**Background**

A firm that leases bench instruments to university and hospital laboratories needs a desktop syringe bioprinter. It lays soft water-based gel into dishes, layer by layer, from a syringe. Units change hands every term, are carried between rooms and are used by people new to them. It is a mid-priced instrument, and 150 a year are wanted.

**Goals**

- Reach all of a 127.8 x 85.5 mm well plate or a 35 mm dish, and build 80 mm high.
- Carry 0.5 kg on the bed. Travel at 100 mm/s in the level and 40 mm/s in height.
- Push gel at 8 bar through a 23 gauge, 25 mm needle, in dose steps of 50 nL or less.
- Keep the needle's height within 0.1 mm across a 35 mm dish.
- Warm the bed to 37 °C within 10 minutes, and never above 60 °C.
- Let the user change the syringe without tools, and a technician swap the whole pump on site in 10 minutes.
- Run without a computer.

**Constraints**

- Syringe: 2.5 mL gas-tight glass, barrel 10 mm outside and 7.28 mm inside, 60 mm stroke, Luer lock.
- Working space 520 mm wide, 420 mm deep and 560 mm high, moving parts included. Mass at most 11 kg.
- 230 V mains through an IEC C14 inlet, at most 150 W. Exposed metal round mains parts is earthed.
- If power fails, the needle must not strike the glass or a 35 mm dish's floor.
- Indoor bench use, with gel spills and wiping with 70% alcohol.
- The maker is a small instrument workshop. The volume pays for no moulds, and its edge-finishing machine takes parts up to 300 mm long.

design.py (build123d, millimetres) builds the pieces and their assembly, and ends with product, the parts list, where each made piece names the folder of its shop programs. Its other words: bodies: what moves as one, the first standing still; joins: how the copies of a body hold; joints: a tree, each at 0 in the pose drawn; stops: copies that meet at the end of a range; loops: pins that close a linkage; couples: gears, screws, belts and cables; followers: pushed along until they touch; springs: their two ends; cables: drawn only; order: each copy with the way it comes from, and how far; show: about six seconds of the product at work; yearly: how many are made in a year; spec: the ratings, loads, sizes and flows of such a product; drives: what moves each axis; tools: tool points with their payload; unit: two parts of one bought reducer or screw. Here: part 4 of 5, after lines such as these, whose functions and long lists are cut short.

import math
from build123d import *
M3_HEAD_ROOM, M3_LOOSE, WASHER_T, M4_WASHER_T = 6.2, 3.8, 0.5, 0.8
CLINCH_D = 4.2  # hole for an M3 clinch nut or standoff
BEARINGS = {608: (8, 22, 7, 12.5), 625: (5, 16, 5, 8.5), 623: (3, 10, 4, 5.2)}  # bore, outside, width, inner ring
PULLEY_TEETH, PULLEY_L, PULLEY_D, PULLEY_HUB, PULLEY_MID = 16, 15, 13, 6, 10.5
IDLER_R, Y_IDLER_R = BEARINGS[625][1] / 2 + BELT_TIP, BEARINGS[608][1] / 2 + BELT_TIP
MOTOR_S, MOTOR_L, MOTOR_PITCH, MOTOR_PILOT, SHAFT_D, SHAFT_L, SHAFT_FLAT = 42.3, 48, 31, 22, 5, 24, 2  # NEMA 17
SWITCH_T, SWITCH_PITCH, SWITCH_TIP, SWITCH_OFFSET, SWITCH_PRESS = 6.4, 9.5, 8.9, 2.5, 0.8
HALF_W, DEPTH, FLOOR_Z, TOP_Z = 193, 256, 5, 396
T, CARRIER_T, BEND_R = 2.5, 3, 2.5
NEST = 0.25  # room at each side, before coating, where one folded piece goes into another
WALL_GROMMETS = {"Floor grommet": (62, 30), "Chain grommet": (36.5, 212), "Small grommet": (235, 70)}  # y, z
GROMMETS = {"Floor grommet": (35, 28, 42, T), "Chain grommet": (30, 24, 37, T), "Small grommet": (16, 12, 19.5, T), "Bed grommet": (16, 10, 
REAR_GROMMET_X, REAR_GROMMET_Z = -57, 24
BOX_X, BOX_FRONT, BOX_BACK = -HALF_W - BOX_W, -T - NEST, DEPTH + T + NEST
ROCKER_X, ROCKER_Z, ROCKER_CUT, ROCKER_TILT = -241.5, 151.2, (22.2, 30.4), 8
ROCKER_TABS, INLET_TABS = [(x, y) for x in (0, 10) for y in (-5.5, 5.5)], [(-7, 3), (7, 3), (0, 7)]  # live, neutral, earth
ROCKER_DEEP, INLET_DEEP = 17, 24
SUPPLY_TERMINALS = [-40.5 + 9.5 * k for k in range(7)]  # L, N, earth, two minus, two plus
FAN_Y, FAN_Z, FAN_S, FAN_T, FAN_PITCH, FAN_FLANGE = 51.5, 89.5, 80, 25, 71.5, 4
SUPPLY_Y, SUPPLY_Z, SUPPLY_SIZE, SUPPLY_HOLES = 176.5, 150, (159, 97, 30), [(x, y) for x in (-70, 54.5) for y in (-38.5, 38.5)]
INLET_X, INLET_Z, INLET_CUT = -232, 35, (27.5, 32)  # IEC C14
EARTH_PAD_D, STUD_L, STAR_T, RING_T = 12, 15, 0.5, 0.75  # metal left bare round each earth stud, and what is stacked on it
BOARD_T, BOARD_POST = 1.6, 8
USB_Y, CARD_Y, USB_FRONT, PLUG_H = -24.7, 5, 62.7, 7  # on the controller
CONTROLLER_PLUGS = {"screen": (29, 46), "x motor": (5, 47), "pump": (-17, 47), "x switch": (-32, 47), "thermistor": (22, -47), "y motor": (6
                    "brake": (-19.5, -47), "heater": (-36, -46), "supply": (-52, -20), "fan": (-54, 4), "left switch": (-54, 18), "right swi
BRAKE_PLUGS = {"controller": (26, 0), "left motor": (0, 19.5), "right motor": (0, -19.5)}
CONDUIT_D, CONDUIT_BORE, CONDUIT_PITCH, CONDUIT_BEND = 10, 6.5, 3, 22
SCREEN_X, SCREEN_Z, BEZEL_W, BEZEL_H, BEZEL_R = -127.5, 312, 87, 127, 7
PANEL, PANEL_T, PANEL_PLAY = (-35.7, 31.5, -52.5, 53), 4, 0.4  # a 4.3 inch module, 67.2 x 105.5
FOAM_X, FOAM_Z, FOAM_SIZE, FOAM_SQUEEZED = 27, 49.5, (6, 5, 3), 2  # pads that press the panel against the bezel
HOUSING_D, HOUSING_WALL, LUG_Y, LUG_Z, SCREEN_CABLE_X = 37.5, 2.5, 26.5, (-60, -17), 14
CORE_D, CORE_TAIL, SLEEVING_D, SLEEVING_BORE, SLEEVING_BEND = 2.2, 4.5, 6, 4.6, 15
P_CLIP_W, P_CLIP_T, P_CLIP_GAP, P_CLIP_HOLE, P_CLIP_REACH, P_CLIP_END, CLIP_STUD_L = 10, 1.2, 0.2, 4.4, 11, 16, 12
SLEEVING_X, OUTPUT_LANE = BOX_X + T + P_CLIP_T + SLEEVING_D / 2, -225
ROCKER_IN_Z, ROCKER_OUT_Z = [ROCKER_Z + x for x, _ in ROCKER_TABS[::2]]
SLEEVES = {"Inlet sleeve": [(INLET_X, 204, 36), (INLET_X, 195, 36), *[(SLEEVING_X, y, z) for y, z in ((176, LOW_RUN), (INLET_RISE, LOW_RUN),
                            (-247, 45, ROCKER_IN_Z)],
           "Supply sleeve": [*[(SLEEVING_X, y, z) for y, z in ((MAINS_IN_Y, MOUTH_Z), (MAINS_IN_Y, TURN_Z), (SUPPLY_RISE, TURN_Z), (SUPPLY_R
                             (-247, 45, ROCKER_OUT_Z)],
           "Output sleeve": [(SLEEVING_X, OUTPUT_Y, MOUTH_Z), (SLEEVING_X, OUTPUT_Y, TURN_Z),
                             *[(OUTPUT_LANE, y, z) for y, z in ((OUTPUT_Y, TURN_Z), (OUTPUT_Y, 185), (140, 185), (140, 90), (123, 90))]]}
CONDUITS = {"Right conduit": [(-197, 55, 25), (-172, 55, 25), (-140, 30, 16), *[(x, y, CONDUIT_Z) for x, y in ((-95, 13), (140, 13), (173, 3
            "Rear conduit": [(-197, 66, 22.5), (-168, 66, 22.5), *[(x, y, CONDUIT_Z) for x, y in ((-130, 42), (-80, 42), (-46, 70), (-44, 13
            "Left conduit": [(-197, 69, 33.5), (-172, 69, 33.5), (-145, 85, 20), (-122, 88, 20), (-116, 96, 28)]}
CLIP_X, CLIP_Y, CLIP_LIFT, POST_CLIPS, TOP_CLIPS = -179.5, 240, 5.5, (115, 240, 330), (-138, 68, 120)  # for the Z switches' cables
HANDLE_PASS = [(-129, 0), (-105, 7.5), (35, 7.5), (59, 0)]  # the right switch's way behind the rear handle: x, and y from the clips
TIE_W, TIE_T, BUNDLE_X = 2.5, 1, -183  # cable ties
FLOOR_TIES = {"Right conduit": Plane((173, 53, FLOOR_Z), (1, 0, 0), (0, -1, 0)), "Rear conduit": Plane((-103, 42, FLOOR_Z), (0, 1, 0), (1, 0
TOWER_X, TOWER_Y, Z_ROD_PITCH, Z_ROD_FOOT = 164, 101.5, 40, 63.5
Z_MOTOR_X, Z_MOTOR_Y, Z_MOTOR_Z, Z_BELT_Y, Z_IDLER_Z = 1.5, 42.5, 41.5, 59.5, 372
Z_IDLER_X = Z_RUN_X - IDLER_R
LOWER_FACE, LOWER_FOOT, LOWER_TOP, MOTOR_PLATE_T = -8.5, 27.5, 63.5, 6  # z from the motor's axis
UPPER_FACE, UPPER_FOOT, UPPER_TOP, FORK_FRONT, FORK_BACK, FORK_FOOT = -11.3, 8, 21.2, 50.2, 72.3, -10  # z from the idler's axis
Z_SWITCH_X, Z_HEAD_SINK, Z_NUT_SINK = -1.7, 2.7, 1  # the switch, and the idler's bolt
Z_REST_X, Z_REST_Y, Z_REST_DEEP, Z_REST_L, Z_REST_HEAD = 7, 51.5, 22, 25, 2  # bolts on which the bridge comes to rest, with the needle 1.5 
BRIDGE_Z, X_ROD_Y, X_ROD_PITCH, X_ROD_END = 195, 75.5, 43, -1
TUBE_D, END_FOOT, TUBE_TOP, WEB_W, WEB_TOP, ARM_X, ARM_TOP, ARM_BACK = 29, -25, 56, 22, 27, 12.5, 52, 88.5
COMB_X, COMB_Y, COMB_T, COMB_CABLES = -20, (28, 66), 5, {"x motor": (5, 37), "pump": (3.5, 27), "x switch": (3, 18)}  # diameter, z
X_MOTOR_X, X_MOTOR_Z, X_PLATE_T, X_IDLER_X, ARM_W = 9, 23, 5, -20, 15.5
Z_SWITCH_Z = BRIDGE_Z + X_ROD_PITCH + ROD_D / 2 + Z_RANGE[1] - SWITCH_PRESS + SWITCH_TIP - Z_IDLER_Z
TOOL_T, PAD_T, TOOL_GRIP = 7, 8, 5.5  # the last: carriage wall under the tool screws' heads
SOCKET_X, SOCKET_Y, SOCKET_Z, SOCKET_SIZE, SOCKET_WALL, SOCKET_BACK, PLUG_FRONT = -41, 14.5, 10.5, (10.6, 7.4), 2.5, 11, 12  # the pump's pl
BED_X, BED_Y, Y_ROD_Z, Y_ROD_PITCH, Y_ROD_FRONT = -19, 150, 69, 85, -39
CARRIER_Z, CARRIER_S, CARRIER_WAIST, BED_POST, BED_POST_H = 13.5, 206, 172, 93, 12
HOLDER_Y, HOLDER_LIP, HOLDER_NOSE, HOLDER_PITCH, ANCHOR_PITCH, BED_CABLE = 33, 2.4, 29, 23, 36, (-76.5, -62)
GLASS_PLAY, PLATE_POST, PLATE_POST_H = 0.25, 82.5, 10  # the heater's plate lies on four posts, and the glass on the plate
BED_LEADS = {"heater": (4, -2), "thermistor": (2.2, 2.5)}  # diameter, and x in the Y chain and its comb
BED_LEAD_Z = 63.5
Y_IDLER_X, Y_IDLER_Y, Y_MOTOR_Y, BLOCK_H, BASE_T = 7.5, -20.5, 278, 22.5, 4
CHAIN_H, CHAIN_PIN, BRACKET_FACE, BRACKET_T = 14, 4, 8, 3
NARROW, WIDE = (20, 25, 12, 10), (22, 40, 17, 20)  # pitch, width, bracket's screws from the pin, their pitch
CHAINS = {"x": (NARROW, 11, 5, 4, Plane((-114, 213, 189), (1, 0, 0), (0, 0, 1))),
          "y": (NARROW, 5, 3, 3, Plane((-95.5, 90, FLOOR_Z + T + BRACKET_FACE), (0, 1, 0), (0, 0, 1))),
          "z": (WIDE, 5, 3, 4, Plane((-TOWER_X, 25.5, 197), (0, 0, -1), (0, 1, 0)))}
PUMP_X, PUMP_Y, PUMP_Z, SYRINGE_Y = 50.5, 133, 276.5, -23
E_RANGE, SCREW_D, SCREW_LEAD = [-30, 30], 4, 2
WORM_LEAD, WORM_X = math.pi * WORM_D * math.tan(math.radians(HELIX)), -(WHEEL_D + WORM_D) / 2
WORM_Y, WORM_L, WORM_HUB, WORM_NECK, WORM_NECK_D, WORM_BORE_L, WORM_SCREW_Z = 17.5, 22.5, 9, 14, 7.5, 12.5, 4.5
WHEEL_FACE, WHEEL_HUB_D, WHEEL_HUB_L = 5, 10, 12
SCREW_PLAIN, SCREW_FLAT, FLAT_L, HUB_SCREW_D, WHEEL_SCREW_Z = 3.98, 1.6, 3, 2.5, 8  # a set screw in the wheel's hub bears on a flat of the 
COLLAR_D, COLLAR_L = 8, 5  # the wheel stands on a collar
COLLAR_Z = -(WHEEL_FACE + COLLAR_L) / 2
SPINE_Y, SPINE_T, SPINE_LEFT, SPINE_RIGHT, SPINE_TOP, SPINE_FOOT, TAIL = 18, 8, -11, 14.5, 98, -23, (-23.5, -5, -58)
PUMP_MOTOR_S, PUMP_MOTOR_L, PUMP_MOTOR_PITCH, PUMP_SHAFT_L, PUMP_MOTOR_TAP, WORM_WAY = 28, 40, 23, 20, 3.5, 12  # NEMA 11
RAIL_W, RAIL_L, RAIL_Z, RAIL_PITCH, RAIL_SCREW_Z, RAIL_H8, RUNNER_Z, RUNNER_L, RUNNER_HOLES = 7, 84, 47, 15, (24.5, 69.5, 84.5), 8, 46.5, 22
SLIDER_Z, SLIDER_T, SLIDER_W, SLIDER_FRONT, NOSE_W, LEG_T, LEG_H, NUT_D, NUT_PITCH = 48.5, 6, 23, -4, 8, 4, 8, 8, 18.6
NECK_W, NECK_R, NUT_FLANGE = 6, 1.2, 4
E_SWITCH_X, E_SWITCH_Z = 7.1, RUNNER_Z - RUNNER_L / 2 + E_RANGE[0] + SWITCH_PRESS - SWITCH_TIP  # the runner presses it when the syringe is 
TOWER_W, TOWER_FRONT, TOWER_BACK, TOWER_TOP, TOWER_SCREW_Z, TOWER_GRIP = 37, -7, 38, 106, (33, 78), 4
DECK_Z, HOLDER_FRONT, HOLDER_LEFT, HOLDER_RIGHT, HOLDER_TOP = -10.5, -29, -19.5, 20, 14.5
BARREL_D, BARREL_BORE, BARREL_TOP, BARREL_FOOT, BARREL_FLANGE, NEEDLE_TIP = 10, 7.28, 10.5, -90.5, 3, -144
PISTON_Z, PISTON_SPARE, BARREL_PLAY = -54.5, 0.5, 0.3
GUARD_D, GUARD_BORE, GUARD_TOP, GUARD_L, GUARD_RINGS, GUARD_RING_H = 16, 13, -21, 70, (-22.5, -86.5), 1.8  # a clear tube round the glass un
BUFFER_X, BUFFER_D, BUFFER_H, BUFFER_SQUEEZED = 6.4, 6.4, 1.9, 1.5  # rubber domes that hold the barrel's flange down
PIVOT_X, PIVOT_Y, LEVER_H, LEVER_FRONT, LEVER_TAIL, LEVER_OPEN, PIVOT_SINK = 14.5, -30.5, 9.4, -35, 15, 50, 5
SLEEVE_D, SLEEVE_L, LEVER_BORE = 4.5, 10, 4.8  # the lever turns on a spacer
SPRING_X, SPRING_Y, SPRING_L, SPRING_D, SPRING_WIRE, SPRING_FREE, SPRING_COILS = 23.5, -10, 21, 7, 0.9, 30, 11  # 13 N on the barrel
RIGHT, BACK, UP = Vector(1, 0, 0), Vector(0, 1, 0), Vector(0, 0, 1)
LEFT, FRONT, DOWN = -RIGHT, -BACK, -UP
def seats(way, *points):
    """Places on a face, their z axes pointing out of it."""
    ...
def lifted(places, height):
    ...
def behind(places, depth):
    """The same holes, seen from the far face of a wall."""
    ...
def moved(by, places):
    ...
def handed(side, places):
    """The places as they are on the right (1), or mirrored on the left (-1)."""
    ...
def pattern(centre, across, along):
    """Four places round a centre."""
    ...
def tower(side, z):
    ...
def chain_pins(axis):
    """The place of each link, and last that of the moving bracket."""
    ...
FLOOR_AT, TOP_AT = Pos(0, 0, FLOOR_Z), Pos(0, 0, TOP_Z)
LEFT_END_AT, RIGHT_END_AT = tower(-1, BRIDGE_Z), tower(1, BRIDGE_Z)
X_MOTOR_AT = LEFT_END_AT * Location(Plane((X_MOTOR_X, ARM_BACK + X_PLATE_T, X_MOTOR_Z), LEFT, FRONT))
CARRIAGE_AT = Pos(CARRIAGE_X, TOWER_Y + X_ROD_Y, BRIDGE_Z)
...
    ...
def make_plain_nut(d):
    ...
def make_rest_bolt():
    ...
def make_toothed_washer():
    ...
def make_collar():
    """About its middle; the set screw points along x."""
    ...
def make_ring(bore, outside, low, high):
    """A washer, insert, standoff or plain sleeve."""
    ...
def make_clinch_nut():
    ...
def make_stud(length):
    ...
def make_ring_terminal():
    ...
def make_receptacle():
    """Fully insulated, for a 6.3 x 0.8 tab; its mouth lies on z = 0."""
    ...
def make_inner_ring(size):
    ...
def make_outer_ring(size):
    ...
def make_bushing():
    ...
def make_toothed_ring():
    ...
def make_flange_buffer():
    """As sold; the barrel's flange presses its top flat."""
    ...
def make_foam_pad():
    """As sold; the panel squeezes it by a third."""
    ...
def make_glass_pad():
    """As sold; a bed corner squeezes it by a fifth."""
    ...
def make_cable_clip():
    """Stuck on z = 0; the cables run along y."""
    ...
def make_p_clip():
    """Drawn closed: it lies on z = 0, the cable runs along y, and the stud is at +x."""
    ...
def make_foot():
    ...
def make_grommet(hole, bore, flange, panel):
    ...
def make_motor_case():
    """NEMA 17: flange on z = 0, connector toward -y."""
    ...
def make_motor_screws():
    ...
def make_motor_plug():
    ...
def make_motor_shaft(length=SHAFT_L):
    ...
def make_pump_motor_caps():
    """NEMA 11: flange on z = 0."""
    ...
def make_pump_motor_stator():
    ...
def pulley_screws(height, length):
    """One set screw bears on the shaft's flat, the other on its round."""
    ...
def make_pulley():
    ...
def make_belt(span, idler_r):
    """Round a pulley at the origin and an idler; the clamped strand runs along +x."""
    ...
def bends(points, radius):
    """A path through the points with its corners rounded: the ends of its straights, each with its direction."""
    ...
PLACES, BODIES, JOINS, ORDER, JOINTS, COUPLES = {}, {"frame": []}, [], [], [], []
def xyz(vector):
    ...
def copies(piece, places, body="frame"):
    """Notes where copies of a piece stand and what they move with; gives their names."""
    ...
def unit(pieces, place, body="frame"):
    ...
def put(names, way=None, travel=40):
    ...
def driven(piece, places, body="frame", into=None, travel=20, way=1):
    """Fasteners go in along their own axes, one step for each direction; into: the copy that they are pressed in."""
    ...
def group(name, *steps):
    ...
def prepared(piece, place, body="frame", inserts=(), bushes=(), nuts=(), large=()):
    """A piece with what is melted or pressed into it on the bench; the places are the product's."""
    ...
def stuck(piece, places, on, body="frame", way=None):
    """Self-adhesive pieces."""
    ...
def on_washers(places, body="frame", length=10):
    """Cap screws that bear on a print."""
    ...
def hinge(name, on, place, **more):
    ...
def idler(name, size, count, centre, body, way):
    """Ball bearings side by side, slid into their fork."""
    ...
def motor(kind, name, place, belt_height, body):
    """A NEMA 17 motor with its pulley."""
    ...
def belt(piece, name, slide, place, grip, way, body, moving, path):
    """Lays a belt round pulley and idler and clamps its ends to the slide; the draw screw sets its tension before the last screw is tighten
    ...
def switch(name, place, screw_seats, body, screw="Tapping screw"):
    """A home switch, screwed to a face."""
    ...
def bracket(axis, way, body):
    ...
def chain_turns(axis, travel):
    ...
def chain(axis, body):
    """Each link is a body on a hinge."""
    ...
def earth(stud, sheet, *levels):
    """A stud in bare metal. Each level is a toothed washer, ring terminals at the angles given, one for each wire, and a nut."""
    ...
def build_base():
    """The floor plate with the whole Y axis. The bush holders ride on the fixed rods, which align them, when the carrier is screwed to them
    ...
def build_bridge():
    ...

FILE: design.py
def build_gantry():
    """The bridge on its four rods, with both lower and upper mounts."""
    steps = put(build_bridge())
    for side, hand in ((-1, "left"), (1, "right")):
        low, high = tower(side, Z_MOTOR_Z), tower(side, Z_IDLER_Z)
        low_lock, high_lock, rest = moved(low, handed(side, LOWER_LOCK)), moved(high, handed(side, UPPER_LOCK)), moved(low, handed(side, Z_REST_SEATS))
        face = low * Location(Plane((side * Z_MOTOR_X, Z_MOTOR_Y, 0), UP * side, BACK))
        centre = high * Location(Plane((side * Z_IDLER_X, Z_BELT_Y, 0), UP, BACK))
        home = high * Location(Plane((side * Z_SWITCH_X, FORK_BACK + (side < 0) * SWITCH_T, Z_SWITCH_Z), RIGHT * side, BACK * side))
        bolt = group(f"{hand} rest", put(copies("Z rest screw", lifted(rest, Z_REST_TOP - LOWER_TOP - Z_REST_HEAD))), driven("Z rest nut", rest, way=-1))
        lower = group(f"{hand} drive", put(prepared(f"{hand.title()} lower mount", low, inserts=moved(low, handed(side, LOWER_SEATS)) + low_lock + rest)),
                      put(bolt, UP, 25),
                      put(motor("Z motor", f"{hand} z motor", face, Z_BELT_Y - Z_MOTOR_Y, "frame"), FRONT),
                      on_washers(pattern(face * Pos(0, 0, MOTOR_PLATE_T), MOTOR_PITCH, MOTOR_PITCH)))
        upper = group(f"{hand} head", put(prepared(f"{hand.title()} upper mount", high, inserts=moved(high, handed(side, UPPER_SEATS)) + high_lock)),
                      idler(f"{hand} z idler", 625, 2, centre, "frame", DOWN),
                      driven("Countersunk screw M5x25", lifted([centre], FORK_BACK - Z_BELT_Y - Z_HEAD_SINK), travel=30),
                      driven("Lock nut M5", behind([centre * Rot(0, 0, 90)], Z_BELT_Y - FORK_FRONT - Z_NUT_SINK), travel=8),
                      switch(f"{hand} z switch", home, moved(high, handed(side, Z_SWITCH_SEATS)), "frame"))
        steps += driven("Guide rod", [tower(side, Z_ROD_FOOT) * Pos(0, y, 0) for y in (0, Z_ROD_PITCH)], travel=200)
        steps += put(lower, DOWN, 60) + put(upper, UP) + driven("Set screw M3x4", lifted(low_lock, -0.5)) + driven("Set screw M3x6", lifted(high_lock, -1.3))
    return group("gantry", steps)


def build_pump():
    def here(places):
        return moved(PUMP_AT, places)

    on, slider = "carriage", PUMP_AT * Pos(0, 0, SLIDER_Z)
    flange, worm = PUMP_AT * PUMP_MOTOR_AT, PUMP_AT * PUMP_MOTOR_AT * Pos(0, 0, SPINE_Y + SPINE_T - WORM_Y)
    blocks = []
    for k, place in enumerate(here(BLOCK_PLACES)):
        seat = behind([place], 0)[0]
        rings = copies("Bearing 623 inner ring", [seat], "lead screw") + copies("Bearing 623 outer ring", [seat], on)
        blocks.append(group(f"bearing block {k + 1}", put(copies("Bearing block", [place], on)), put(rings, place.z_axis.direction)))
        JOINS.extend([[rings[0], "Lead screw-1", "press"], [rings[1], f"Bearing block-{k + 1}", "press"]])
    drive = group("worm drive", put(unit(["Pump motor caps", "Pump motor stator"], flange, on) + copies("Pump motor shaft", [flange], "worm")),
                  driven("Worm", [worm], "worm"), driven("Set screw M2.5x3", moved(worm, pulley_screws(WORM_SCREW_Z, 3)[:1]), "worm"))
    wheel, collar = [put(copies(piece, here([Pos(0, 0, z)]), "lead screw"), DOWN) + driven("Set screw M2.5x3", here(seats(RIGHT, (SCREW_FLAT + 3, 0, flat))), "lead screw")
                     for piece, z, flat in (("Worm wheel", 0, WHEEL_SCREW_Z), ("Collar", COLLAR_Z, COLLAR_Z))]
    spindle = group("spindle", put(copies("Lead screw", [PUMP_AT], "lead screw") + copies("Lead nut", [slider], "plunger")), wheel, collar,
                    put(copies("Slider", [slider], "plunger"), UP, 60), driven("Cap screw M2x10", moved(slider, NUT_SEATS), "plunger"))
    rail = copies("Rail", here([Pos(0, SPINE_Y, RAIL_Z)]), on) + copies("Runner", here([Pos(0, SPINE_Y, RUNNER_Z)]), "plunger")
    core = group("pump core", put(copies("Spine", [PUMP_AT], on)), put(drive, BACK), driven("Cap screw M2.5x6", here(PUMP_MOTOR_SEATS), on),
                 put(rail, FRONT), driven("Cap screw M2x6", here(lifted(RAIL_SEATS, 2.5)), on), switch("e switch", PUMP_AT * E_SWITCH_AT, here(E_SWITCH_SEATS), on, "Cap screw M2x10"),
                 [{"put": spindle, "path": [[3, 0, 0], [0, -40, 0]]}],
                 driven("Cap screw M2x16", moved(slider, RUNNER_SEATS[0]), "plunger"), driven("Cap screw M2x6", moved(slider, RUNNER_SEATS[1]), "plunger"),
                 put(blocks[0], DOWN), put(blocks[1], UP), driven("Cap screw M3x10", here(SPINE_BLOCK_SEATS), on))
    plate = prepared("Tool plate", TOOL_AT, on, behind(moved(TOOL_AT, TOOL_SEATS), TOOL_T) + TOOL_INSERTS)
    buffers = here(seats(DOWN, *[(k * BUFFER_X, SYRINGE_Y, BARREL_TOP + BUFFER_SQUEEZED) for k in (-1, 1)]))
    holder = group("holder", put(prepared("Syringe holder", PUMP_AT, on, here(seats(DOWN, (PIVOT_X, PIVOT_Y, DECK_Z))))), stuck("Flange buffer", buffers, "Syringe holder-1", on, FRONT))
    return group("pump", put(plate), put(core, FRONT), put(prepared("Pump pad", PAD_AT, on, PAD_INSERTS), FRONT, 60),
                 driven("Countersunk screw M3x12", lifted(moved(PAD_AT, PAD_SEATS), PAD_T), on),
                 put(holder, FRONT), driven("Cap screw M3x30", here(PUMP_SEATS[:2]), on, travel=50), driven("Cap screw M3x25", here(PUMP_SEATS[2:]), on, travel=40),
                 put(copies("Pump tower", [PUMP_AT], on), UP, 120), driven("Cap screw M3x10", here(lifted(TOWER_SEATS, TOWER_GRIP)), on))


def load_syringe():
    axis = PUMP_AT * Pos(0, SYRINGE_Y, 0)
    foot, pivot = axis * Pos(0, 0, BARREL_FOOT), PUMP_AT * Pos(PIVOT_X, PIVOT_Y, 0)
    syringe = (copies("Barrel", lifted([axis], BARREL_TOP), "carriage") + copies("Luer lock", [foot], "carriage")
               + copies("Plunger", lifted([axis], SLIDER_Z), "plunger") + copies("Piston", lifted([axis], PISTON_Z), "plunger"))
    rings = driven("Guard ring", moved(axis, seats(DOWN, *[(0, 0, z) for z in GUARD_RINGS])), "carriage", "Barrel-1", 75)
    guard = copies("Barrel guard", lifted([axis], GUARD_TOP), "carriage")
    JOINS.extend([*guard, f"Guard ring-{k}", "press"] for k in (1, 2))
    loaded = group("syringe", put(syringe), rings, put(guard, DOWN, 75))
    lever = group("lever", put(copies("Lever", [pivot], "lever")), driven("Pivot sleeve", [pivot], "carriage"))
    hinge("lever", "carriage", pivot, range=[0, LEVER_OPEN])
    return (put(loaded, FRONT) + put(unit(["Needle hub", "Needle"], foot, "carriage"), DOWN, 12)
            + driven("Lever spring", moved(PUMP_AT, seats(FRONT, (SPRING_X, SPRING_Y, 0))), "carriage") + put(lever, FRONT)
            + driven("Cap screw M3x20", lifted([pivot], HOLDER_TOP - PIVOT_SINK), "carriage", travel=25)
            + driven("Thumb screw", lifted([axis], SLIDER_Z + SLIDER_T), "plunger", travel=14))


def build_left_side():
    """With its posts for the boards, its earth stud and its grommets."""
    return group("left side", put(prepared("Left side", Location(), nuts=behind(COVER_SEATS, T))),
                 stuck("Cable clip", [Location(Plane((CLIP_X, DEPTH - T, z), RIGHT, FRONT)) for z in POST_CLIPS], "Left side-1"),
                 driven("Standoff M3x8", lifted(BOARD_SEATS, -BOARD_POST), into="Left side-1", way=-1), earth(FRAME_STUD, "Left side-1", [0]),
                 *[driven(name, seats(LEFT, (-HALF_W, y, z))) for name, (y, z) in WALL_GROMMETS.items()])


def clip_sleeves():
    """The studs go in before the cover is coated, which hides their heads; each sleeve brings its P-clips with it."""
    steps = driven("Clip stud", CLIP_STUDS, into="Cover-1", way=-1)
    for name, points in SLEEVES.items():
        sleeve, clips = copies(name, [Pos(points[0])]), copies("P-clip", P_CLIP_PLACES[name])
        JOINS.extend([clip, *sleeve, "clamp"] for clip in clips)
        steps += put(clips, RIGHT, 20) + [{"put": sleeve, "in_place": "threaded"}]
    washers = lifted(CLIP_STUDS, T + 2 * P_CLIP_T + P_CLIP_GAP)
    return steps + driven("Washer M4", washers) + driven("Lock nut M4", lifted(washers, M4_WASHER_T))


def build_cover():
    rocker = Location(Plane((ROCKER_X, BOX_FRONT, ROCKER_Z), UP, FRONT))
    inlet, pivot = Location(Plane((INLET_X, BOX_BACK, INLET_Z), LEFT, BACK)), rocker * Pos(0, 0, 1.1)
    nuts = behind(FAN_SEATS, T + FAN_FLANGE)
    hinge("fan", "frame", FAN_AT)
    hinge("rocker", "frame", pivot * Rot(-90, 0, 0), range=[-2 * ROCKER_TILT, 0], holds_by=["Rocker-1", "Rocker housing-1"])
    JOINS.extend([["Rocker housing-1", "Cover-1", "snap"], ["Inlet-1", "Cover-1", "snap"]])
    fan = group("fan", put(copies("Fan frame", [FAN_AT]) + copies("Fan rotor", [FAN_AT], "fan")),
                *[put([name], (place.position - FAN_AT.position).project_to_plane(Plane.YZ).normalized(), 15) for name, place in zip(copies("Lock nut M3", nuts), nuts)])
    return group("cover", put(copies("Cover", [Location()])), clip_sleeves(), earth(COVER_STUD, "Cover-1", [0], [65, 20, -45]), put(fan, RIGHT, 90), driven("Countersunk screw M3x12", FAN_SEATS),
                 put(unit(["Supply", "Terminal cover"], SUPPLY_AT), RIGHT, 90), driven("Countersunk screw M3x6", SUPPLY_SEATS),
                 put(copies("Rocker housing", [rocker]) + copies("Rocker", [pivot * Rot(0, ROCKER_TILT, 0)], "rocker"), FRONT),
                 driven("Inlet", [inlet], travel=40),
                 driven("Receptacle", behind([rocker * Pos(tab) for tab in ROCKER_TABS], ROCKER_DEEP), into="Rocker housing-1", travel=12),
                 driven("Receptacle", behind([inlet * Pos(tab) for tab in INLET_TABS], INLET_DEEP), into="Inlet-1", travel=12))


def build_printer():
    def wall_screws(side):
        mounts = moved(tower(1, Z_MOTOR_Z), LOWER_SEATS) + moved(tower(1, Z_IDLER_Z), UPPER_SEATS)
        return driven("Countersunk screw M3x8", handed(side, FLOOR_SEATS + lifted(mounts, T)))

    steps = put(build_base()) + put(build_left_side(), LEFT, 60) + put(build_gantry(), UP, 400) + wall_screws(-1)
    steps += put(copies("Right side", [Location()]), RIGHT, 60) + wall_screws(1)
    for side, hand in ((-1, "left"), (1, "right")):
        run = tower(side, Z_MOTOR_Z) * Location(Plane((side * Z_MOTOR_X, Z_BELT_Y, 0), UP, BACK * side))
        steps += belt("Z belt", f"{hand} z", "z", run, tower(side, BRIDGE_Z) * z_grip(side), side, "frame", "bridge", [[0, 10, 0], [0, 0, -40], [-50 * side, 0, 0], [0, 150, 0]])
    steps += put(build_pump(), FRONT, 200) + driven("Button screw M3x12", lifted(moved(TOOL_AT, TOOL_SEATS), TOOL_GRIP), "carriage", travel=32)
    anchor = group("anchor", put(prepared("Chain anchor", ANCHOR_AT, inserts=moved(ANCHOR_AT, ANCHOR_SEATS) + FIXED_SEATS["z"])), bracket("z", -1, "frame"))
    steps += [{"put": anchor, "path": [[25, 0, 0], [0, -50, 0]]}] + driven("Countersunk screw M3x8", lifted(moved(ANCHOR_AT, ANCHOR_SEATS), T)) + chain("z", "frame")
    tops = TOP_SEATS + handed(-1, TOP_SEATS)
    top = group("top", put(prepared("Top plate", TOP_AT, nuts=inside_pan(tops))), *[put(prepared("Handle", place, inserts=moved(place, HANDLE_SEATS)), DOWN) for place in HANDLE_PLACES],
                driven("Countersunk screw M3x8", lifted(HANDLE_SCREWS, T)),
                stuck("Cable clip", [Location(Plane((x, CLIP_Y, TOP_Z - T), BACK, DOWN)) for x in TOP_CLIPS], "Top plate-1"))
    steps += put(top, UP, 60) + driven("Countersunk screw M3x8", tops)
    steps += driven("Set screw M3x8", lifted(moved(RIGHT_END_AT, RIGHT_LOCKS), -1), "bridge")  # only now, so that the closed frame sets the towers' distance
    steps += belt("X belt", "x", "x", Location(Plane(X_MOTOR_AT.position + FRONT * (ARM_BACK + X_PLATE_T - X_ROD_Y), RIGHT, FRONT)), CARRIAGE_AT * X_GRIP, 1, "bridge", "carriage", [[0, 110, 0]])
    mount = group("chain mount", put(prepared("X chain mount", X_MOUNT_AT, "carriage", MOVING_SEATS["x"])), driven("Pump socket", [SOCKET_AT], "carriage"))
    JOINS.extend([["Pump socket-1", "X chain mount-1", "snap"], ["Pump plug-1", "Pump socket-1", "snap"]])
    rear, front = lifted(moved(X_MOUNT_AT, X_MOUNT_SEATS), X_MOUNT_T)
    steps += put(mount, UP, 10) + driven("Countersunk screw M3x10", [rear], "carriage")
    steps += driven("Washer M3", [front], "carriage") + driven("Mount screw", lifted([front], WASHER_T), "carriage")
    steps += bracket("x", 1, "carriage") + chain("x", "bridge") + driven("Pump plug", [SOCKET_AT], "carriage", travel=8)
    bezel, lug = moved(SCREEN_AT, BEZEL_SEATS), moved(SCREEN_AT, LUG_SEATS)
    pads = pattern(SCREEN_AT * Location(Plane((0, PANEL_T + FOAM_SQUEEZED, 0), RIGHT, FRONT)), 2 * FOAM_X, 2 * FOAM_Z)
    screen = group("screen", put(prepared("Screen housing", SCREEN_AT, large=bezel + lug)), stuck("Foam pad", pads, "Screen housing-1"),
                   put(copies("Touch panel", [SCREEN_AT]), FRONT), put(copies("Bezel", [SCREEN_AT]), FRONT), driven("Button screw M4x8", lifted(bezel, T)))
    steps += [{"put": screen, "path": [[25, 0, 0], [0, -60, 0]]}] + driven("Button screw M4x8", lifted(lug, T))
    steps += [{"put": copies(name, [Pos(points[0])]), "in_place": "threaded"} for name, points in CONDUITS.items()]
    ties = copies("Floor tie", [Location(plane) for plane in FLOOR_TIES.values()]) + copies("Bundle tie", [Location(Plane.YZ.offset(BUNDLE_X))])
    steps += [{"put": ties, "in_place": "tied"}]
    JOINS.extend([[tie, held, "tie"] for tie, name in zip(ties, FLOOR_TIES) for held in (f"{name}-1", "Floor plate-1")] + [[ties[-1], f"{name}-1", "tie"] for name in CONDUITS])
    controller = group("controller", put(copies("Controller", [CONTROLLER_AT])), driven("USB socket", [CONTROLLER_AT * Pos(USB_FRONT, USB_Y, BOARD_T)]),
                       driven("Card socket", [CONTROLLER_AT * Pos(USB_FRONT, CARD_Y, BOARD_T)]))
    JOINS.extend([["USB socket-1", "Controller-1", "solder"], ["Card socket-1", "Controller-1", "solder"]])
    steps += put(controller, LEFT) + driven("Brake board", [BRAKE_AT]) + driven("Button screw M3x6", lifted(BOARD_SEATS, BOARD_T))
    steps += put(build_cover(), LEFT, 100) + driven("Countersunk screw M3x8", lifted(COVER_SEATS, T + NEST)) + load_syringe()
    ORDER.extend(steps)


build_printer()
hinge("lead screw", "carriage", PUMP_AT)
hinge("worm", "carriage", PUMP_AT * PUMP_MOTOR_AT)

# ================================================================ Materials, bought parts, motion
BLUE, WHITE = "#0f7fc4 plastic", "white paint"
SHEETS = ["Left side", "Right side", "Top plate", "Floor plate", "Cover", "Bezel", "Bed carrier"]
PRINTS = ["Handle", "Screen housing", "Chain anchor", "Belt grip", "Belt tensioner", "Left lower mount", "Right lower mount", "Left upper mount", "Right upper mount",
          "Left bridge end", "Right bridge end", "X motor plate", "Carriage", "Tool plate", "Pump pad", "X chain mount", "Front block", "Rear block",
          "Bush holder", "Belt anchor", "Y chain mount", "Bed corner", "Pump tower", "Syringe holder", "Lever"]
STANDARDS = {"Countersunk screw": "ISO10642", "Cap screw": "ISO4762", "Button screw": "ISO7380", "Set screw": "ISO4026",
             "Lock nut": "ISO10511", "Washer": "ISO7089", "Standoff": "STANDOFF"}  # Set screws, stop screws and the screws in the pump's metal are bought with a nylon locking patch.


def made(piece, material, finish, **more):
    return {piece: {"folder": piece.lower().replace(" ", "_"), "material": material, "finish": finish, **more}}


def bought(name, *parts):
    """The parts of one unit: piece, material, finish, grams and, if it has any, further words."""
    return {piece: {"bought": name, "material": material, "finish": finish, "grams": grams, **(more[0] if more else {})}
            for piece, material, finish, grams, *more in parts}


def threads(places, d, pitch, depth, male=False):
    return [{"male": male, "d": d, "pitch": pitch, "from": xyz(place.position), "to": xyz((place * Pos(0, 0, -depth)).position)} for place in places]


def axis_motor(kind, step):
    return bought(f"NEMA stepper motor 17, 42 x 48, D shaft 5, {step} degrees, 24 V 1.2 A, 0.45 N m",
                  (f"{kind} case", "laminated steel", "black paint", 360, {"threads": threads(pattern(Location(), MOTOR_PITCH, MOTOR_PITCH), 3, 0.5, 4.5)}),
                  (f"{kind} screws", "steel", "zinc steel", 1.3), (f"{kind} plug", "PA66", "#e6e2d0 plastic", 1), (f"{kind} shaft", "stainless steel 303", "ground steel", 4.1))


SOFT = {"flexible": True}
PIECES = {
    **{name: entry for piece in SHEETS for name, entry in made(piece, "aluminium 5052-H32", WHITE).items()},
    **{name: entry for piece in PRINTS for name, entry in made(piece, "ABS", BLUE).items()},
    **made("Guide rod", "hardened shaft steel", "ground steel"),
    **made("Spine", "aluminium 6061-T6", "aluminium"), **made("Bearing block", "aluminium 6061-T6", "aluminium"), **made("Slider", "aluminium 6061-T6", "aluminium"),
    **made("Worm", "stainless steel 303", "stainless steel"), **made("Lever spring", "stainless steel 304", "stainless steel"),
    **made("Worm wheel", "brass C360", "brass", threads=threads(WHEEL_SEATS, HUB_SCREW_D, 0.45, (WHEEL_HUB_D - SCREW_D) / 2)),
    **made("Controller", "FR4", "green plastic"), **made("Brake board", "FR4", "green plastic"),
    **{piece: {"bought": f"{STANDARDS[kind]} {size}", "finish": "blackened steel" if "screw" in kind else "zinc steel"}
       for piece in PLACES for kind, _, size in [piece.rpartition(" ")] if kind in STANDARDS},
    "Tapping screw": {"bought": "TAPPING 2.2x13", "finish": "zinc steel"}, "Clinch nut": {"bought": "CLINCH M3"}, "Earth stud": {"bought": f"STUD M4x{STUD_L}"},
    "Earth nut": {"bought": "ISO4032 M4", "finish": "zinc steel"}, "Clip stud": {"bought": f"STUD M4x{CLIP_STUD_L}", "finish": WHITE},
    "Z rest nut": {"bought": "ISO4032 M3", "finish": "blackened steel"}, "Mount screw": {"bought": "ISO7380 M3x10", "finish": "zinc steel"},
    "Bed screw": {"bought": "ISO10642 M3x12", "finish": "stainless steel"}, "Insert M3": {"bought": "INSERT M3x4"}, "Insert M4": {"bought": "INSERT M4x6"},
    **{piece: {"bought": size, "finish": "blackened steel"} for piece, size in (("X stop screw", "ISO4026 M3x8"), ("Z stop screw", "ISO4026 M3x6"), ("Z rest screw", f"ISO4017 M3x{Z_REST_L}"))},
    **{f"Bearing {size} {ring} ring": {"bought": f"BEARING {size}"} for size in BEARINGS for ring in ("inner", "outer")},
    **bought("dry polymer linear bushing 8 x 15 x 24", ("Bushing", "acetal (POM)", "dark grey plastic", 4.3)),
    **bought("toothed push-in retaining ring for a 15 bore", ("Toothed ring", "spring steel", "blackened steel", 0.2)),
    **bought("self-adhesive rubber dome 6.4 x 1.9", ("Flange buffer", "rubber", "black rubber", 0.04)),
    **bought("self-adhesive silicone pad 4 x 1.5", ("Glass pad", "silicone", "white plastic", 0.02)),
    **bought("self-adhesive foam pad 6 x 5 x 3", ("Foam pad", "foam", "black rubber", 0.02)),
    **bought("self-adhesive cable clip 13 x 16", ("Cable clip", "PA66", "white plastic", 0.5)),
    **bought("self-adhesive rubber foot 16 x 5, 4 kg", ("Foot", "polyurethane", "black rubber", 0.9)),
    **{name: entry for piece, (hole, bore, _, panel) in GROMMETS.items()
       for name, entry in bought(f"rubber grommet {hole} x {bore}, {panel} mm panel", (piece, "rubber", "black rubber", round(hole * hole / 220, 1), SOFT)).items()},
    **{name: entry for piece, grams in zip(CONDUITS, (12, 8, 2.5))
       for name, entry in bought(f"corrugated cable conduit 10 mm, slit, {piece.split()[0].lower()} length", (piece, "PP", "black plastic", grams, SOFT)).items()},
    **{name: entry for piece, grams in zip(SLEEVES, (5, 4, 5))
       for name, entry in bought(f"heat-shrink sleeving 6 mm, 600 V, 125 C, flame-retardant, {piece.split()[0].lower()} length", (piece, "polyolefin", "black plastic", grams, SOFT)).items()},
    **bought("nylon P-clip 6 mm, 10 wide, M4, black", ("P-clip", "PA6", "black plastic", 0.65, SOFT)),
    **bought("cable tie 2.5 x 100", ("Floor tie", "PA66", "black plastic", 0.2, SOFT)), **bought("cable tie 2.5 x 140", ("Bundle tie", "PA66", "black plastic", 0.3, SOFT)),
    **bought("fully insulated crimp receptacle 6.3 x 0.8, 16 A", ("Receptacle", "PA66", "#2450b4 plastic", 0.9)),
    **bought("plain spacer 3.2 x 4.5 x 10", ("Pivot sleeve", "brass", "nickel", 0.7)),
    **bought("crimp ring terminal for an M4 stud, 1.5 mm2", ("Ring terminal", "copper, tinned", "tin", 0.7)),
    **bought("toothed lock washer DIN 6797 A 4.3", ("Toothed washer", "spring steel", "zinc steel", 0.1)),
    **bought("shaft collar DIN 705 A, 4 x 8 x 5", ("Collar", "steel", "zinc steel", 1.4, {"threads": threads(COLLAR_SEATS, HUB_SCREW_D, 0.45, (COLLAR_D - SCREW_D) / 2)})),
    **bought("panel socket, 6 poles at 3 mm pitch, keyed, snap-in, 5 A", ("Pump socket", "PA66", "black plastic", 1.2)),
    **bought("latching cable plug, 6 poles at 3 mm pitch, keyed, 5 A", ("Pump plug", "PA66", "black plastic", 0.8)),
    **axis_motor("Axis motor", 1.8), **axis_motor("Z motor", 0.9),
    **bought("NEMA stepper motor 11, 28 x 40, D shaft 5, 24 V 0.67 A, 0.08 N m",
             ("Pump motor caps", "die-cast aluminium", "aluminium", 22, {"threads": threads(pattern(Location(), PUMP_MOTOR_PITCH, PUMP_MOTOR_PITCH), 2.5, 0.45, PUMP_MOTOR_TAP)}),
             ("Pump motor stator", "laminated steel", "black paint", 115), ("Pump motor shaft", "stainless steel 303", "ground steel", 3.5)),
    **bought("timing pulley GT2, 16 teeth, 6 mm belt, bore 5", ("Pulley", "aluminium 6061", "aluminium", 3.1, {"threads": threads(
        seats(BACK, (0, PULLEY_D / 2, PULLEY_HUB / 2)) + seats(RIGHT, (PULLEY_D / 2, 0, PULLEY_HUB / 2)), 3, 0.5, 4)})),
    **{name: entry for axis in "XYZ" for name, entry in bought(f"timing belt GT2, 6 wide, cut to length for {axis}", (f"{axis} belt", "rubber", "black rubber", 5, SOFT)).items()},
    **{name: entry for kind, size in (("Narrow", NARROW), ("Wide", WIDE)) for part, grams in (("link", 2.2), ("fixed bracket", 2.8), ("moving bracket", 2.8))
       for name, entry in bought(f"drag chain {part} {size[1]} x {CHAIN_H}", (f"{kind} {part}", "PA6", "black plastic", grams + (kind == "Wide"))).items()},
    **bought("home microswitch, pin plunger, holes 9.5 apart, 5 A", ("Switch case", "PBT", "black plastic", 1.6), ("Switch plunger", "PBT", "red plastic", 0.02)),
    **bought("blue-green lit mains rocker switch, 2-pole, 16 A 250 V, snap-in", ("Rocker housing", "PA66", "black plastic", 12), ("Rocker", "PC", "#0a9cb0 plastic", 3.5)),
    **bought("IEC appliance inlet C14, 10 A 250 V, with 3.15 A fuse, snap-in, 2.5 mm panel", ("Inlet", "PA6", "black plastic", 17)),
    **bought("enclosed power supply 100-240 V to 24 V 150 W, 6.5 A", ("Terminal cover", "PC", "clear", 2),
             ("Supply", "aluminium", "aluminium", 480, {"threads": threads(seats(DOWN, *[(x, y, 0) for x, y in SUPPLY_HOLES]), 3, 0.5, 4)})),
    **bought("axial fan 80 x 80 x 25, 24 V 2.4 W, 64 m3/h", ("Fan frame", "PBT-GF30", "black plastic", 40), ("Fan rotor", "PBT-GF30", "dark grey plastic", 32)),
    **bought("USB type B socket, right angle, through-hole", ("USB socket", "brass", "nickel", 3.5)),
    **bought("SD card socket, push-push", ("Card socket", "PBT", "black plastic", 1.5)),

    **bought("colour touch panel 4.3 inch with graphics board, 5 V 1.5 W", ("Touch panel", "glass", "#b9dcf5 plastic", 85)),
    **bought("borosilicate glass 170 x 170 x 3", ("Glass", "glass", "clear", 193)),
    **bought("bed heater on an aluminium plate 170 x 170, 24 V 70 W, with 100 k thermistor, thermal fuse and, in series, a 24 V DC 5 A thermostat that opens at 50 +/- 5 C",
             ("Heater plate", "aluminium", "#f0ecea paint", 117), ("Heater mat", "silicone", "#a8402c plastic", 55), ("Thermostat", "PBT", "black plastic", 1.5)),
    **bought("profile rail and carriage miniature 7, standard, 84 long, 0.98 kN", ("Rail", "bearing steel", "ground steel", 19),
             ("Runner", "bearing steel", "ground steel", 10, {"threads": threads(pattern(Location(Plane((0, -RAIL_H8, 0), RIGHT, FRONT)), *RUNNER_HOLES), 2, 0.4, 2.5)})),
    **bought("lead screw Tr4x2 P1, two starts, with turned ends and anti-backlash nut", ("Lead screw", "stainless steel 303", "stainless steel", 9.5),
             ("Lead nut", "acetal (POM)", "#23287d plastic", 1.5, {"threads": threads(lifted(NUT_SEATS, -SLIDER_T), 2, 0.4, NUT_FLANGE)})),
    **bought("knurled thumb screw M3x10, stainless", ("Thumb screw", "stainless steel 303", "stainless steel", 4.7, {"threads": threads([Location()], 3, 0.5, 10, True)})),
    **bought("gas-tight glass syringe 2.5 mL with Luer lock", ("Barrel", "glass", "clear", 9.5),
             ("Luer lock", "stainless steel 316", "nickel", 6, {"threads": threads([Pos(0, 0, -7)], 6, 2.5, 8)}),
             ("Plunger", "aluminium", "black paint", 6, {"threads": threads([Location()], 3, 0.5, 5)}), ("Piston", "PTFE", "white plastic", 0.7)),
    **bought("clear polycarbonate tube 16 x 13, 70 long", ("Barrel guard", "PC", "clear", 5.7)),
    **bought("rubber O-ring 9.25 x 1.78", ("Guard ring", "rubber", "black rubber", 0.1, SOFT)),
    **bought("blunt needle 23 gauge x 25, Luer lock", ("Needle hub", "PP", "#3a2fa8 plastic", 0.25, {"threads": threads([Pos(0, 0, -8)], 6, 2.5, 7, True)}),
             ("Needle", "stainless steel 304", "stainless steel", 0.06)),
}


def slide(name, on, moves, place, way, travel):
    return {"name": name, "type": "slide", "on": on, "moves": moves, "at": xyz(place.position), "axis": xyz(way), "range": travel}


def pose(seconds, **axes):
    move = dict(axes)
    for axis in CHAINS.keys() & axes.keys():
        turns = zip(chain_turns(axis, axes[axis] * sum(CHAINS[axis][-1].x_dir)), chain_turns(axis, 0))
        move.update({f"{axis} link {k + 1}": round(now - drawn, 2) for k, (now, drawn) in list(enumerate(turns))[1:-2]})
    return {"move": dict(sorted(move.items())), "seconds": seconds, "steady": True}


def run(body, d, *points):
    """A stretch of cable on one body, bent round its corners at a little over three diameters."""
    return [[body, xyz(point), xyz(way)] for point, way in bends(points, 3.05 * d)]


def in_conduit(name):
    return [["frame", xyz(point), xyz(way)] for point, way in bends(CONDUITS[name], CONDUIT_BEND)[1:-1]]


def in_chain(axis, across):
    """Through the middle of every link."""
    places = chain_pins(axis)[:-1]
    return [[f"{axis} link {k + 1}", xyz((pin * Pos(CHAINS[axis][0][0] / 2, across, 0)).position), xyz(pin.x_axis.direction)] for k, pin in enumerate(places)]


def plug(name, lane, beside=0):
    """Out of a socket on either board, as far as the lane (an x) in which the cable runs through the box."""
    at, (x, y) = (CONTROLLER_AT, CONTROLLER_PLUGS[name]) if name in CONTROLLER_PLUGS else (BRAKE_AT, BRAKE_PLUGS[name])
    top = (at * Pos(x, y + beside, BOARD_T + PLUG_H)).position
    return [top, Vector(lane, top.Y, top.Z)]


def out_of_box(name, lane, y, z, *between):
    """From a socket to a grommet in the left side."""
    return [*plug(name, lane), *between, (lane, y, z), (-HALF_W, y, z)]


def cable(d, finish, *stretches):
    return {"d": d, "finish": finish, "through": sum(stretches, [])}


def wire(finish, *points):
    return cable(CORE_D, finish, run("frame", CORE_D, *points))


def sleeved(finish, name, across, before, after):
    """One core of a pair: through the points before, into that side of a sleeve, round its bends without a twist, and on through the points after."""
    path, inside = bends(SLEEVES[name], SLEEVING_BEND), []
    for (point, way), (_, last) in zip(path, path[:1] + path):
        across = across - (last + way) * across.dot(way) / (1 + last.dot(way))
        inside.append((point + across * CORE_D / 2, way))
    (start, way_in), (end, way_out) = inside[0], inside[-1]
    return cable(CORE_D, finish, run("frame", CORE_D, *before, start - way_in * CORE_TAIL, start), [["frame", xyz(point), xyz(way)] for point, way in inside[1:-1]],
                 run("frame", CORE_D, end, end + way_out * CORE_TAIL, *after))


def rocker_tab(side, z):
    """Into a receptacle on the rocker: live (1) or neutral (-1)."""
    return [(ROCKER_X + side * ROCKER_TABS[1][1], y, z) for y in (34, 22)]


def terminal(k, z):
    """Down from one of the supply's screw terminals."""
    return [(-242, SUPPLY_Y + SUPPLY_TERMINALS[k], 75), (-242, SUPPLY_Y + SUPPLY_TERMINALS[k], z)]


def into_ring(k, distance):
    """Into the barrel of an earth terminal, from so far off its stud."""
    ring = PLACES["Ring terminal"][(k + 1) % len(PLACES["Ring terminal"])]
    return [(ring * Pos(x, 0, 2.15)).position for x in (distance, 12)]


def along_comb(name, y):
    """A place in line with the combs on the bridge's left end."""
    return COMB_X - TOWER_X, y, BRIDGE_Z + COMB_CABLES[name][1]


def motor_plug(face):
    return (face * Pos(0, -MOTOR_S / 2 - 8, 4.5 - MOTOR_L)).position


def switch_lead(name, side, lane, y, turn, tag):
    """Up the rear post and under the top, to one of a Z switch's outer tags."""
    step, under = 0.7 * tag, TOP_Z - T - CLIP_LIFT
    post, end = CLIP_X + 1.4 * side + step, side * (TOWER_X + Z_SWITCH_X) + 8 * tag
    past = [(x, CLIP_Y + out - step, under) for x, out in HANDLE_PASS] if side > 0 else []
    return cable(1.3, "white plastic", run("frame", 1.3, *plug(name, lane, 1.25 * tag), (lane, y, 70 + step), (post, y, 70 + step),
                                           *[(post, DEPTH - T - CLIP_LIFT, z) for z in (98, 360)], (post, CLIP_Y - step, under), *past,
                                           (end, turn - step, under), (end, 177, under), (end, 177, 372.5)))


def pump_lead(d, finish, across, up, turn, *points):
    """From the plug, under the pump's motor as far as x = turn, and on through points of the pump."""
    start = (SOCKET_AT * Pos(across, up, PLUG_FRONT)).position
    return cable(d, finish, run("carriage", d, start, (PUMP_X + turn, start.Y, start.Z), *[(PUMP_AT * Pos(point)).position for point in points]))


# Rails
#   Mains 100-240 V, 2 A: C14 inlet with 3.15 A fuse -> two-pole rocker (the stop: it cuts every drive) -> supply.
#     Live and neutral run in pairs in sleeves, which P-clips hold on the cover's far wall, one clip close to each end.
#     Earth: inlet -> cover's stud, under a nut of its own; from that stud one wire each to the supply's case, the supply's minus and the frame's stud.
#   24 V, 6.5 A, its minus earthed, from the supply in a sleeve of its own -> controller: 5 A fuse for the heater; 4 A fuse for four TMC2226 drivers, fan,
#     brake relays and the 5 V converter.
#   5 V, 1 A from the converter: microcontroller, drivers' logic, touch panel.
# Loads and inputs
#   The 1.2 A axis motors run at 0.7 A, and X and Y hold at 0.4 A: 3 W and a rise of 24 K at most, which their printed mounts bear.
#   X motor: X driver, by the Z chain.          Y motor: Y driver, by the rear conduit.
#   Z motors, in series: Z driver -> brake board -> left and right conduits. The board reverses one phase of the right motor, because the towers are mirrored.
#     Without power its relays short the windings: they don't hold the bridge, but let it sink at about 5 mm/s onto its rests.
#   Pump motor, run at 0.11 A, and the pump's switch: E driver and an input, in one cable by the Z and X chains to the plug on the carriage.
#   Heater, 2.9 A, with its thermostat in series, and thermistor: MOSFET and analogue input, by the Y chain.
#   X switch, by the Z chain, and two Z switches, up the rear post: inputs. Y homes by stall.    Touch panel and SD card: SPI.
#   Fan, 0.1 A: MOSFET, by a sheathed twin lead with too little slack to reach a mains terminal.
# Two-pole plugs: MSTB for the supply, JST VH for the heater, PH for the fan, and XH for switches and thermistor, so that no lead fits where it does harm.
# The pump's lead has a plug at 3 mm pitch, as on the carriage, and the brake board's one at 2.5, so that they can't be swapped.
# The fan is unplugged once the cover is drawn off by 50; the 24 V pair and the earth, the longest, have a loop, so that the cover can then be laid beside the frame.
BLACK, BROWN, NEUTRAL, EARTH, RED = "black rubber", "brown plastic", "blue plastic", "#8fb52a plastic", "red plastic"
Z_PLUG = motor_plug(tower(1, Z_MOTOR_Z) * Location(Plane((Z_MOTOR_X, Z_MOTOR_Y, 0), UP, BACK)))
CABLES = [
    *[sleeved(finish, "Inlet sleeve", RIGHT * side, [(INLET_X + 7 * side, y, 38) for y in (228, 215)], rocker_tab(side, ROCKER_IN_Z)) for finish, side in ((BROWN, 1), (NEUTRAL, -1))],
    *[sleeved(finish, "Supply sleeve", FRONT * side, terminal(k, 67), rocker_tab(side, ROCKER_OUT_Z)) for finish, side, k in ((BROWN, 1, 0), (NEUTRAL, -1, 1))],
    wire(EARTH, (-232, 228, 42), (-232, 214, 42), (-240, 210, 54), *into_ring(0, 32)),
    wire(EARTH, *terminal(2, 44), (-243, 170, 37), *into_ring(1, 25)),
    wire(EARTH, *terminal(3, 52), (-243, 190, 52), *into_ring(2, 26)),
    wire(EARTH, *into_ring(3, 38)[::-1], (-252, 238, 226), (-204, 238, 226), *into_ring(4, 75)),
    *[sleeved(finish, "Output sleeve", FRONT * side, terminal(k, 67), plug("supply", OUTPUT_LANE + 8, -2.5 * side)[::-1]) for finish, side, k in ((BLACK, 1, 4), (RED, -1, 5))],
    cable(3, BLACK, run("frame", 3, *plug("fan", -229), (-229, 117, 149), (-232, 84, 149), (-237.5, 84, FAN_Z + FAN_S / 2 - 0.5))),
    cable(4, BLACK, run("frame", 4, *plug("brake", -221), *plug("controller", -221)[::-1])),
    cable(3.5, BLACK, run("frame", 3.5, *out_of_box("right motor", -220, 55, 25)), in_conduit("Right conduit"),
          run("frame", 3.5, (126, 89, 20), (116, 89, 23.2), (116, Z_PLUG.Y, Z_PLUG.Z), Z_PLUG)),
    cable(3.5, BLACK, run("frame", 3.5, *out_of_box("left motor", -227, 69, 33.5)), in_conduit("Left conduit"),
          run("frame", 3.5, (-116, 96, 28), (-112, Z_PLUG.Y, Z_PLUG.Z), (-Z_PLUG.X, Z_PLUG.Y, Z_PLUG.Z))),
    cable(3, BLACK, run("frame", 3, *out_of_box("y motor", -219, 66, 22.5)), in_conduit("Rear conduit"),
          run("frame", 3, (-50, 222, 19), (REAR_GROMMET_X, 240, REAR_GROMMET_Z), (REAR_GROMMET_X, 261, REAR_GROMMET_Z), (-62, Y_MOTOR_Y, 11.5), motor_plug(Y_MOTOR_AT))),
    *[cable(d, finish, run("frame", d, *out_of_box(name, lane, y, 37)[:-1], (-170, y, 37), (-120, y, 27), (x - 95.5, 58, 16), (x - 95.5, 84, 16)), in_chain("y", -x),
            run("bed", d, (x - 95.5, 118, BED_LEAD_Z), (x - 95.5, BED_Y + BED_CABLE[1], BED_LEAD_Z), (x - 95.5, BED_Y + BED_CABLE[1], 88)))
      for name, finish, lane, y in (("heater", "#5a2a22 plastic", -224, 59), ("thermistor", "white plastic", -216, 54)) for d, x in [BED_LEADS[name]]],
    cable(6, BLACK, run("frame", 6, *out_of_box("screen", -227, 35, 220)[:-1], (-176, 35, 220), (-160, 28, 238), (SCREEN_X + SCREEN_CABLE_X, 20.5, 241), (SCREEN_X + SCREEN_CABLE_X, 20.5, 270))),
    cable(5, BLACK, run("frame", 5, *out_of_box("x motor", -224, 43, 217)[:-1], (-153, 43, 217), (-153, 25.5, 198), (-153, 25.5, 191)), in_chain("z", -11),
          run("bridge", 5, (-153, 78.6, 190), (-153, 78.6, 218), along_comb("x motor", 79), along_comb("x motor", 190), (-184, 215, 268), (-155, 238.5, 268), motor_plug(X_MOTOR_AT))),
    cable(3.5, BLACK, run("frame", 3.5, *out_of_box("pump", -220, 44, 210)[:-1], (-164, 44, 210), (-164, 25.5, 196), (-164, 25.5, 189)), in_chain("z", 0),
          run("bridge", 3.5, (-164, 78.6, 190), (-164, 78.6, 208), along_comb("pump", 80), along_comb("pump", 213), (-184, 213, 189.5), (-120, 213, 189.5)), in_chain("x", 0),
          run("carriage", 3.5, (20, 213, 264), (-20, 213, 264), *[(SOCKET_AT * Pos(0, 0, z)).position for z in (-23, -SOCKET_BACK)])),
    pump_lead(2.5, BLACK, 2.5, -0.5, 14, (14, 61, 0), (WORM_X + PUMP_MOTOR_S / 2, 61, 0)),
    pump_lead(1.3, "white plastic", -3, -1.5, 16, (16, 28, -17.5), (E_SWITCH_X + 8.5, 15.5, E_SWITCH_Z - 8.5)),
    pump_lead(1.3, "white plastic", -1, -1.5, 18, (18, 32, -17.5), (18, 14.8, -14), (4, 14.8, -14), (E_SWITCH_X - 7.5, 14.8, E_SWITCH_Z - 8.5)),
    cable(3, BLACK, run("frame", 3, *out_of_box("x switch", -216.5, 38, 205)[:-1], (-174, 38, 205), (-174, 25.5, 195), (-174, 25.5, 189)), in_chain("z", 10),
          run("bridge", 3, (-174, 78.6, 190), (-174, 78.6, 204), along_comb("x switch", 86), along_comb("x switch", 186.8), (-184, 186.8, 175.7), (-156, 186.8, 175.7))),
    *[switch_lead(*way, tag) for way in (("left switch", -1, -216, 233, 215), ("right switch", 1, -220, 237, CLIP_Y)) for tag in (-1, 1)],
]

if __name__ == "__main__":
    def placed(piece, shape):
        return [place * shape for place in PLACES[piece]]

    assembly = Compound(children=[
        *placed("Right side", make_right_side()),  # Right side
        *placed("Left side", make_left_side()),  # Left side
        *placed("Top plate", make_top_plate()),  # Top plate
        *placed("Floor plate", make_floor_plate()),  # Floor plate
        *placed("Cover", make_cover()),  # Cover
        *placed("Bezel", make_bezel()),  # Bezel
        *placed("Bed carrier", make_bed_carrier()),  # Bed carrier
        *placed("Handle", make_handle()),  # Handle
        *placed("Screen housing", make_screen_housing()),  # Screen housing
        *placed("Chain anchor", make_chain_anchor()),  # Chain anchor
        *placed("Belt grip", make_belt_grip()),  # Belt grip
        *placed("Belt tensioner", make_belt_tensioner()),  # Belt tensioner
        *placed("Right lower mount", make_right_lower_mount()),  # Right lower mount
        *placed("Right upper mount", make_right_upper_mount()),  # Right upper mount
        *placed("Left lower mount", make_left_lower_mount()),  # Left lower mount
        *placed("Left upper mount", make_left_upper_mount()),  # Left upper mount
        *placed("Right bridge end", make_right_bridge_end()),  # Right bridge end
        *placed("Left bridge end", make_left_bridge_end()),  # Left bridge end
        *placed("X motor plate", make_x_motor_plate()),  # X motor plate
        *placed("Carriage", make_carriage()),  # Carriage
        *placed("Tool plate", make_tool_plate()),  # Tool plate
        *placed("Pump pad", make_pump_pad()),  # Pump pad
        *placed("X chain mount", make_x_chain_mount()),  # X chain mount
        *placed("Front block", make_front_block()),  # Front block
        *placed("Rear block", make_rear_block()),  # Rear block
        *placed("Bush holder", make_bush_holder()),  # Bush holder
        *placed("Belt anchor", make_belt_anchor()),  # Belt anchor
        *placed("Y chain mount", make_y_chain_mount()),  # Y chain mount
        *placed("Bed corner", make_bed_corner()),  # Bed corner
        *placed("Guide rod", make_guide_rod()),  # Guide rod
        *placed("Spine", make_spine()),  # Spine
        *placed("Bearing block", make_bearing_block()),  # Bearing block
        *placed("Slider", make_slider()),  # Slider
        *placed("Worm", make_worm()),  # Worm
        *placed("Worm wheel", make_worm_wheel()),  # Worm wheel
        *placed("Pump tower", make_pump_tower()),  # Pump tower
        *placed("Syringe holder", make_syringe_holder()),  # Syringe holder
        *placed("Lever", make_lever()),  # Lever
        *placed("Lever spring", make_lever_spring()),  # Lever spring
        *placed("Controller", make_controller()),  # Controller
        *placed("Brake board", make_brake_board()),  # Brake board
        *placed("Bed screw", make_countersunk_screw(3, 12)),  # Bed screw
        *placed("Countersunk screw M3x6", make_countersunk_screw(3, 6)),  # Countersunk screw M3x6
        *placed("Countersunk screw M3x8", make_countersunk_screw(3, 8)),  # Countersunk screw M3x8
        *placed("Countersunk screw M3x10", make_countersunk_screw(3, 10)),  # Countersunk screw M3x10
        *placed("Countersunk screw M3x12", make_countersunk_screw(3, 12)),  # Countersunk screw M3x12
        *placed("Countersunk screw M5x25", make_countersunk_screw(5, 25)),  # Countersunk screw M5x25
        *placed("Countersunk screw M5x35", make_countersunk_screw(5, 35)),  # Countersunk screw M5x35
        *placed("Countersunk screw M8x40", make_countersunk_screw(8, 40)),  # Countersunk screw M8x40
        *placed("Z rest screw", make_rest_bolt()),  # Z rest screw
        *placed("Cap screw M2.5x6", make_cap_screw(2.5, 6)),  # Cap screw M2.5x6
        *placed("Cap screw M2x6", make_cap_screw(2, 6)),  # Cap screw M2x6
        *placed("Cap screw M2x10", make_cap_screw(2, 10)),  # Cap screw M2x10
        *placed("Cap screw M2x16", make_cap_screw(2, 16)),  # Cap screw M2x16
        *placed("Cap screw M3x8", make_cap_screw(3, 8)),  # Cap screw M3x8
        *placed("Cap screw M3x10", make_cap_screw(3, 10)),  # Cap screw M3x10
        *placed("Cap screw M3x20", make_cap_screw(3, 20)),  # Cap screw M3x20
        *placed("Cap screw M3x25", make_cap_screw(3, 25)),  # Cap screw M3x25
        *placed("Cap screw M3x30", make_cap_screw(3, 30)),  # Cap screw M3x30
        *placed("Button screw M3x6", make_button_screw(3, 6)),  # Button screw M3x6
        *placed("Button screw M3x8", make_button_screw(3, 8)),  # Button screw M3x8
        *placed("Mount screw", make_button_screw(3, 10)),  # Mount screw
        *placed("Button screw M3x12", make_button_screw(3, 12)),  # Button screw M3x12
        *placed("Button screw M4x8", make_button_screw(4, 8)),  # Button screw M4x8
        *placed("X stop screw", make_set_screw(3, 8)),  # X stop screw
        *placed("Z stop screw", make_set_screw(3, 6)),  # Z stop screw
        *placed("Set screw M2.5x3", make_set_screw(2.5, 3)),  # Set screw M2.5x3
        *placed("Set screw M3x4", make_set_screw(3, 4)),  # Set screw M3x4
        *placed("Set screw M3x6", make_set_screw(3, 6)),  # Set screw M3x6
        *placed("Set screw M3x8", make_set_screw(3, 8)),  # Set screw M3x8
        *placed("Tapping screw", make_tapping_screw()),  # Tapping screw
        *placed("Lock nut M3", make_lock_nut(3)),  # Lock nut M3
        *placed("Earth nut", make_plain_nut(4)),  # Earth nut
        *placed("Z rest nut", make_plain_nut(3)),  # Z rest nut
        *placed("Lock nut M4", make_lock_nut(4)),  # Lock nut M4
        *placed("Lock nut M5", make_lock_nut(5)),  # Lock nut M5
        *placed("Lock nut M8", make_lock_nut(8)),  # Lock nut M8
        *placed("Pivot sleeve", make_ring(3.2, SLEEVE_D, -SLEEVE_L / 2, SLEEVE_L / 2)),  # Pivot sleeve
        *placed("Insert M3", make_ring(3, 4, -4, 0)),  # Insert M3
        *placed("Washer M3", make_ring(3.2, 7, 0, WASHER_T)),  # Washer M3
        *placed("Standoff M3x8", make_ring(3, CLINCH_D, 0, BOARD_POST)),  # Standoff M3x8
        *placed("Washer M4", make_ring(4.3, 9, 0, M4_WASHER_T)),  # Washer M4
        *placed("Toothed washer", make_toothed_washer()),  # Toothed washer
        *placed("Collar", make_collar()),  # Collar
        *placed("Standoff M3x10", make_ring(3, CLINCH_D, 0, PLATE_POST_H)),  # Standoff M3x10
        *placed("Standoff M3x12", make_ring(3, CLINCH_D, 0, BED_POST_H)),  # Standoff M3x12
        *placed("Insert M4", make_ring(4, 5, -6, 0)),  # Insert M4
        *placed("Washer M8", make_ring(8.4, 16, 0, 1.6)),  # Washer M8
        *placed("Clinch nut", make_clinch_nut()),  # Clinch nut
        *placed("Earth stud", make_stud(STUD_L)),  # Earth stud
        *placed("Clip stud", make_stud(CLIP_STUD_L)),  # Clip stud
        *placed("P-clip", make_p_clip()),  # P-clip
        *placed("Ring terminal", make_ring_terminal()),  # Ring terminal
        *placed("Receptacle", make_receptacle()),  # Receptacle
        *placed("Bearing 608 inner ring", make_inner_ring(608)),  # Bearing 608 inner ring
        *placed("Bearing 625 inner ring", make_inner_ring(625)),  # Bearing 625 inner ring
        *placed("Bearing 623 inner ring", make_inner_ring(623)),  # Bearing 623 inner ring
        *placed("Bearing 608 outer ring", make_outer_ring(608)),  # Bearing 608 outer ring
        *placed("Bearing 625 outer ring", make_outer_ring(625)),  # Bearing 625 outer ring
        *placed("Bearing 623 outer ring", make_outer_ring(623)),  # Bearing 623 outer ring
        *placed("Bushing", make_bushing()),  # Bushing
        *placed("Toothed ring", make_toothed_ring()),  # Toothed ring
        *placed("Flange buffer", make_flange_buffer()),  # Flange buffer
        *placed("Foam pad", make_foam_pad()),  # Foam pad
        *placed("Glass pad", make_glass_pad()),  # Glass pad
        *placed("Cable clip", make_cable_clip()),  # Cable clip
        *placed("Foot", make_foot()),  # Foot
        *placed("Bed grommet", make_grommet(*GROMMETS["Bed grommet"])),  # Bed grommet
        *placed("Chain grommet", make_grommet(*GROMMETS["Chain grommet"])),  # Chain grommet
        *placed("Floor grommet", make_grommet(*GROMMETS["Floor grommet"])),  # Floor grommet
        *placed("Small grommet", make_grommet(*GROMMETS["Small grommet"])),  # Small grommet
        *placed("Axis motor case", make_motor_case()),  # Axis motor case
        *placed("Z motor case", make_motor_case()),  # Z motor case
        *placed("Axis motor screws", make_motor_screws()),  # Axis motor screws
        *placed("Z motor screws", make_motor_screws()),  # Z motor screws
        *placed("Axis motor plug", make_motor_plug()),  # Axis motor plug
        *placed("Z motor plug", make_motor_plug()),  # Z motor plug
        *placed("Axis motor shaft", make_motor_shaft()),  # Axis motor shaft
        *placed("Pump motor shaft", make_motor_shaft(PUMP_SHAFT_L)),  # Pump motor shaft
        *placed("Z motor shaft", make_motor_shaft()),  # Z motor shaft
        *placed("Pump motor caps", make_pump_motor_caps()),  # Pump motor caps
        *placed("Pump motor stator", make_pump_motor_stator()),  # Pump motor stator
        *placed("Pulley", make_pulley()),  # Pulley
        *placed("X belt", make_belt(2 * TOWER_X + X_IDLER_X - X_MOTOR_X, IDLER_R)),  # X belt
        *placed("Y belt", make_belt(Y_MOTOR_Y - Y_IDLER_Y, Y_IDLER_R)),  # Y belt
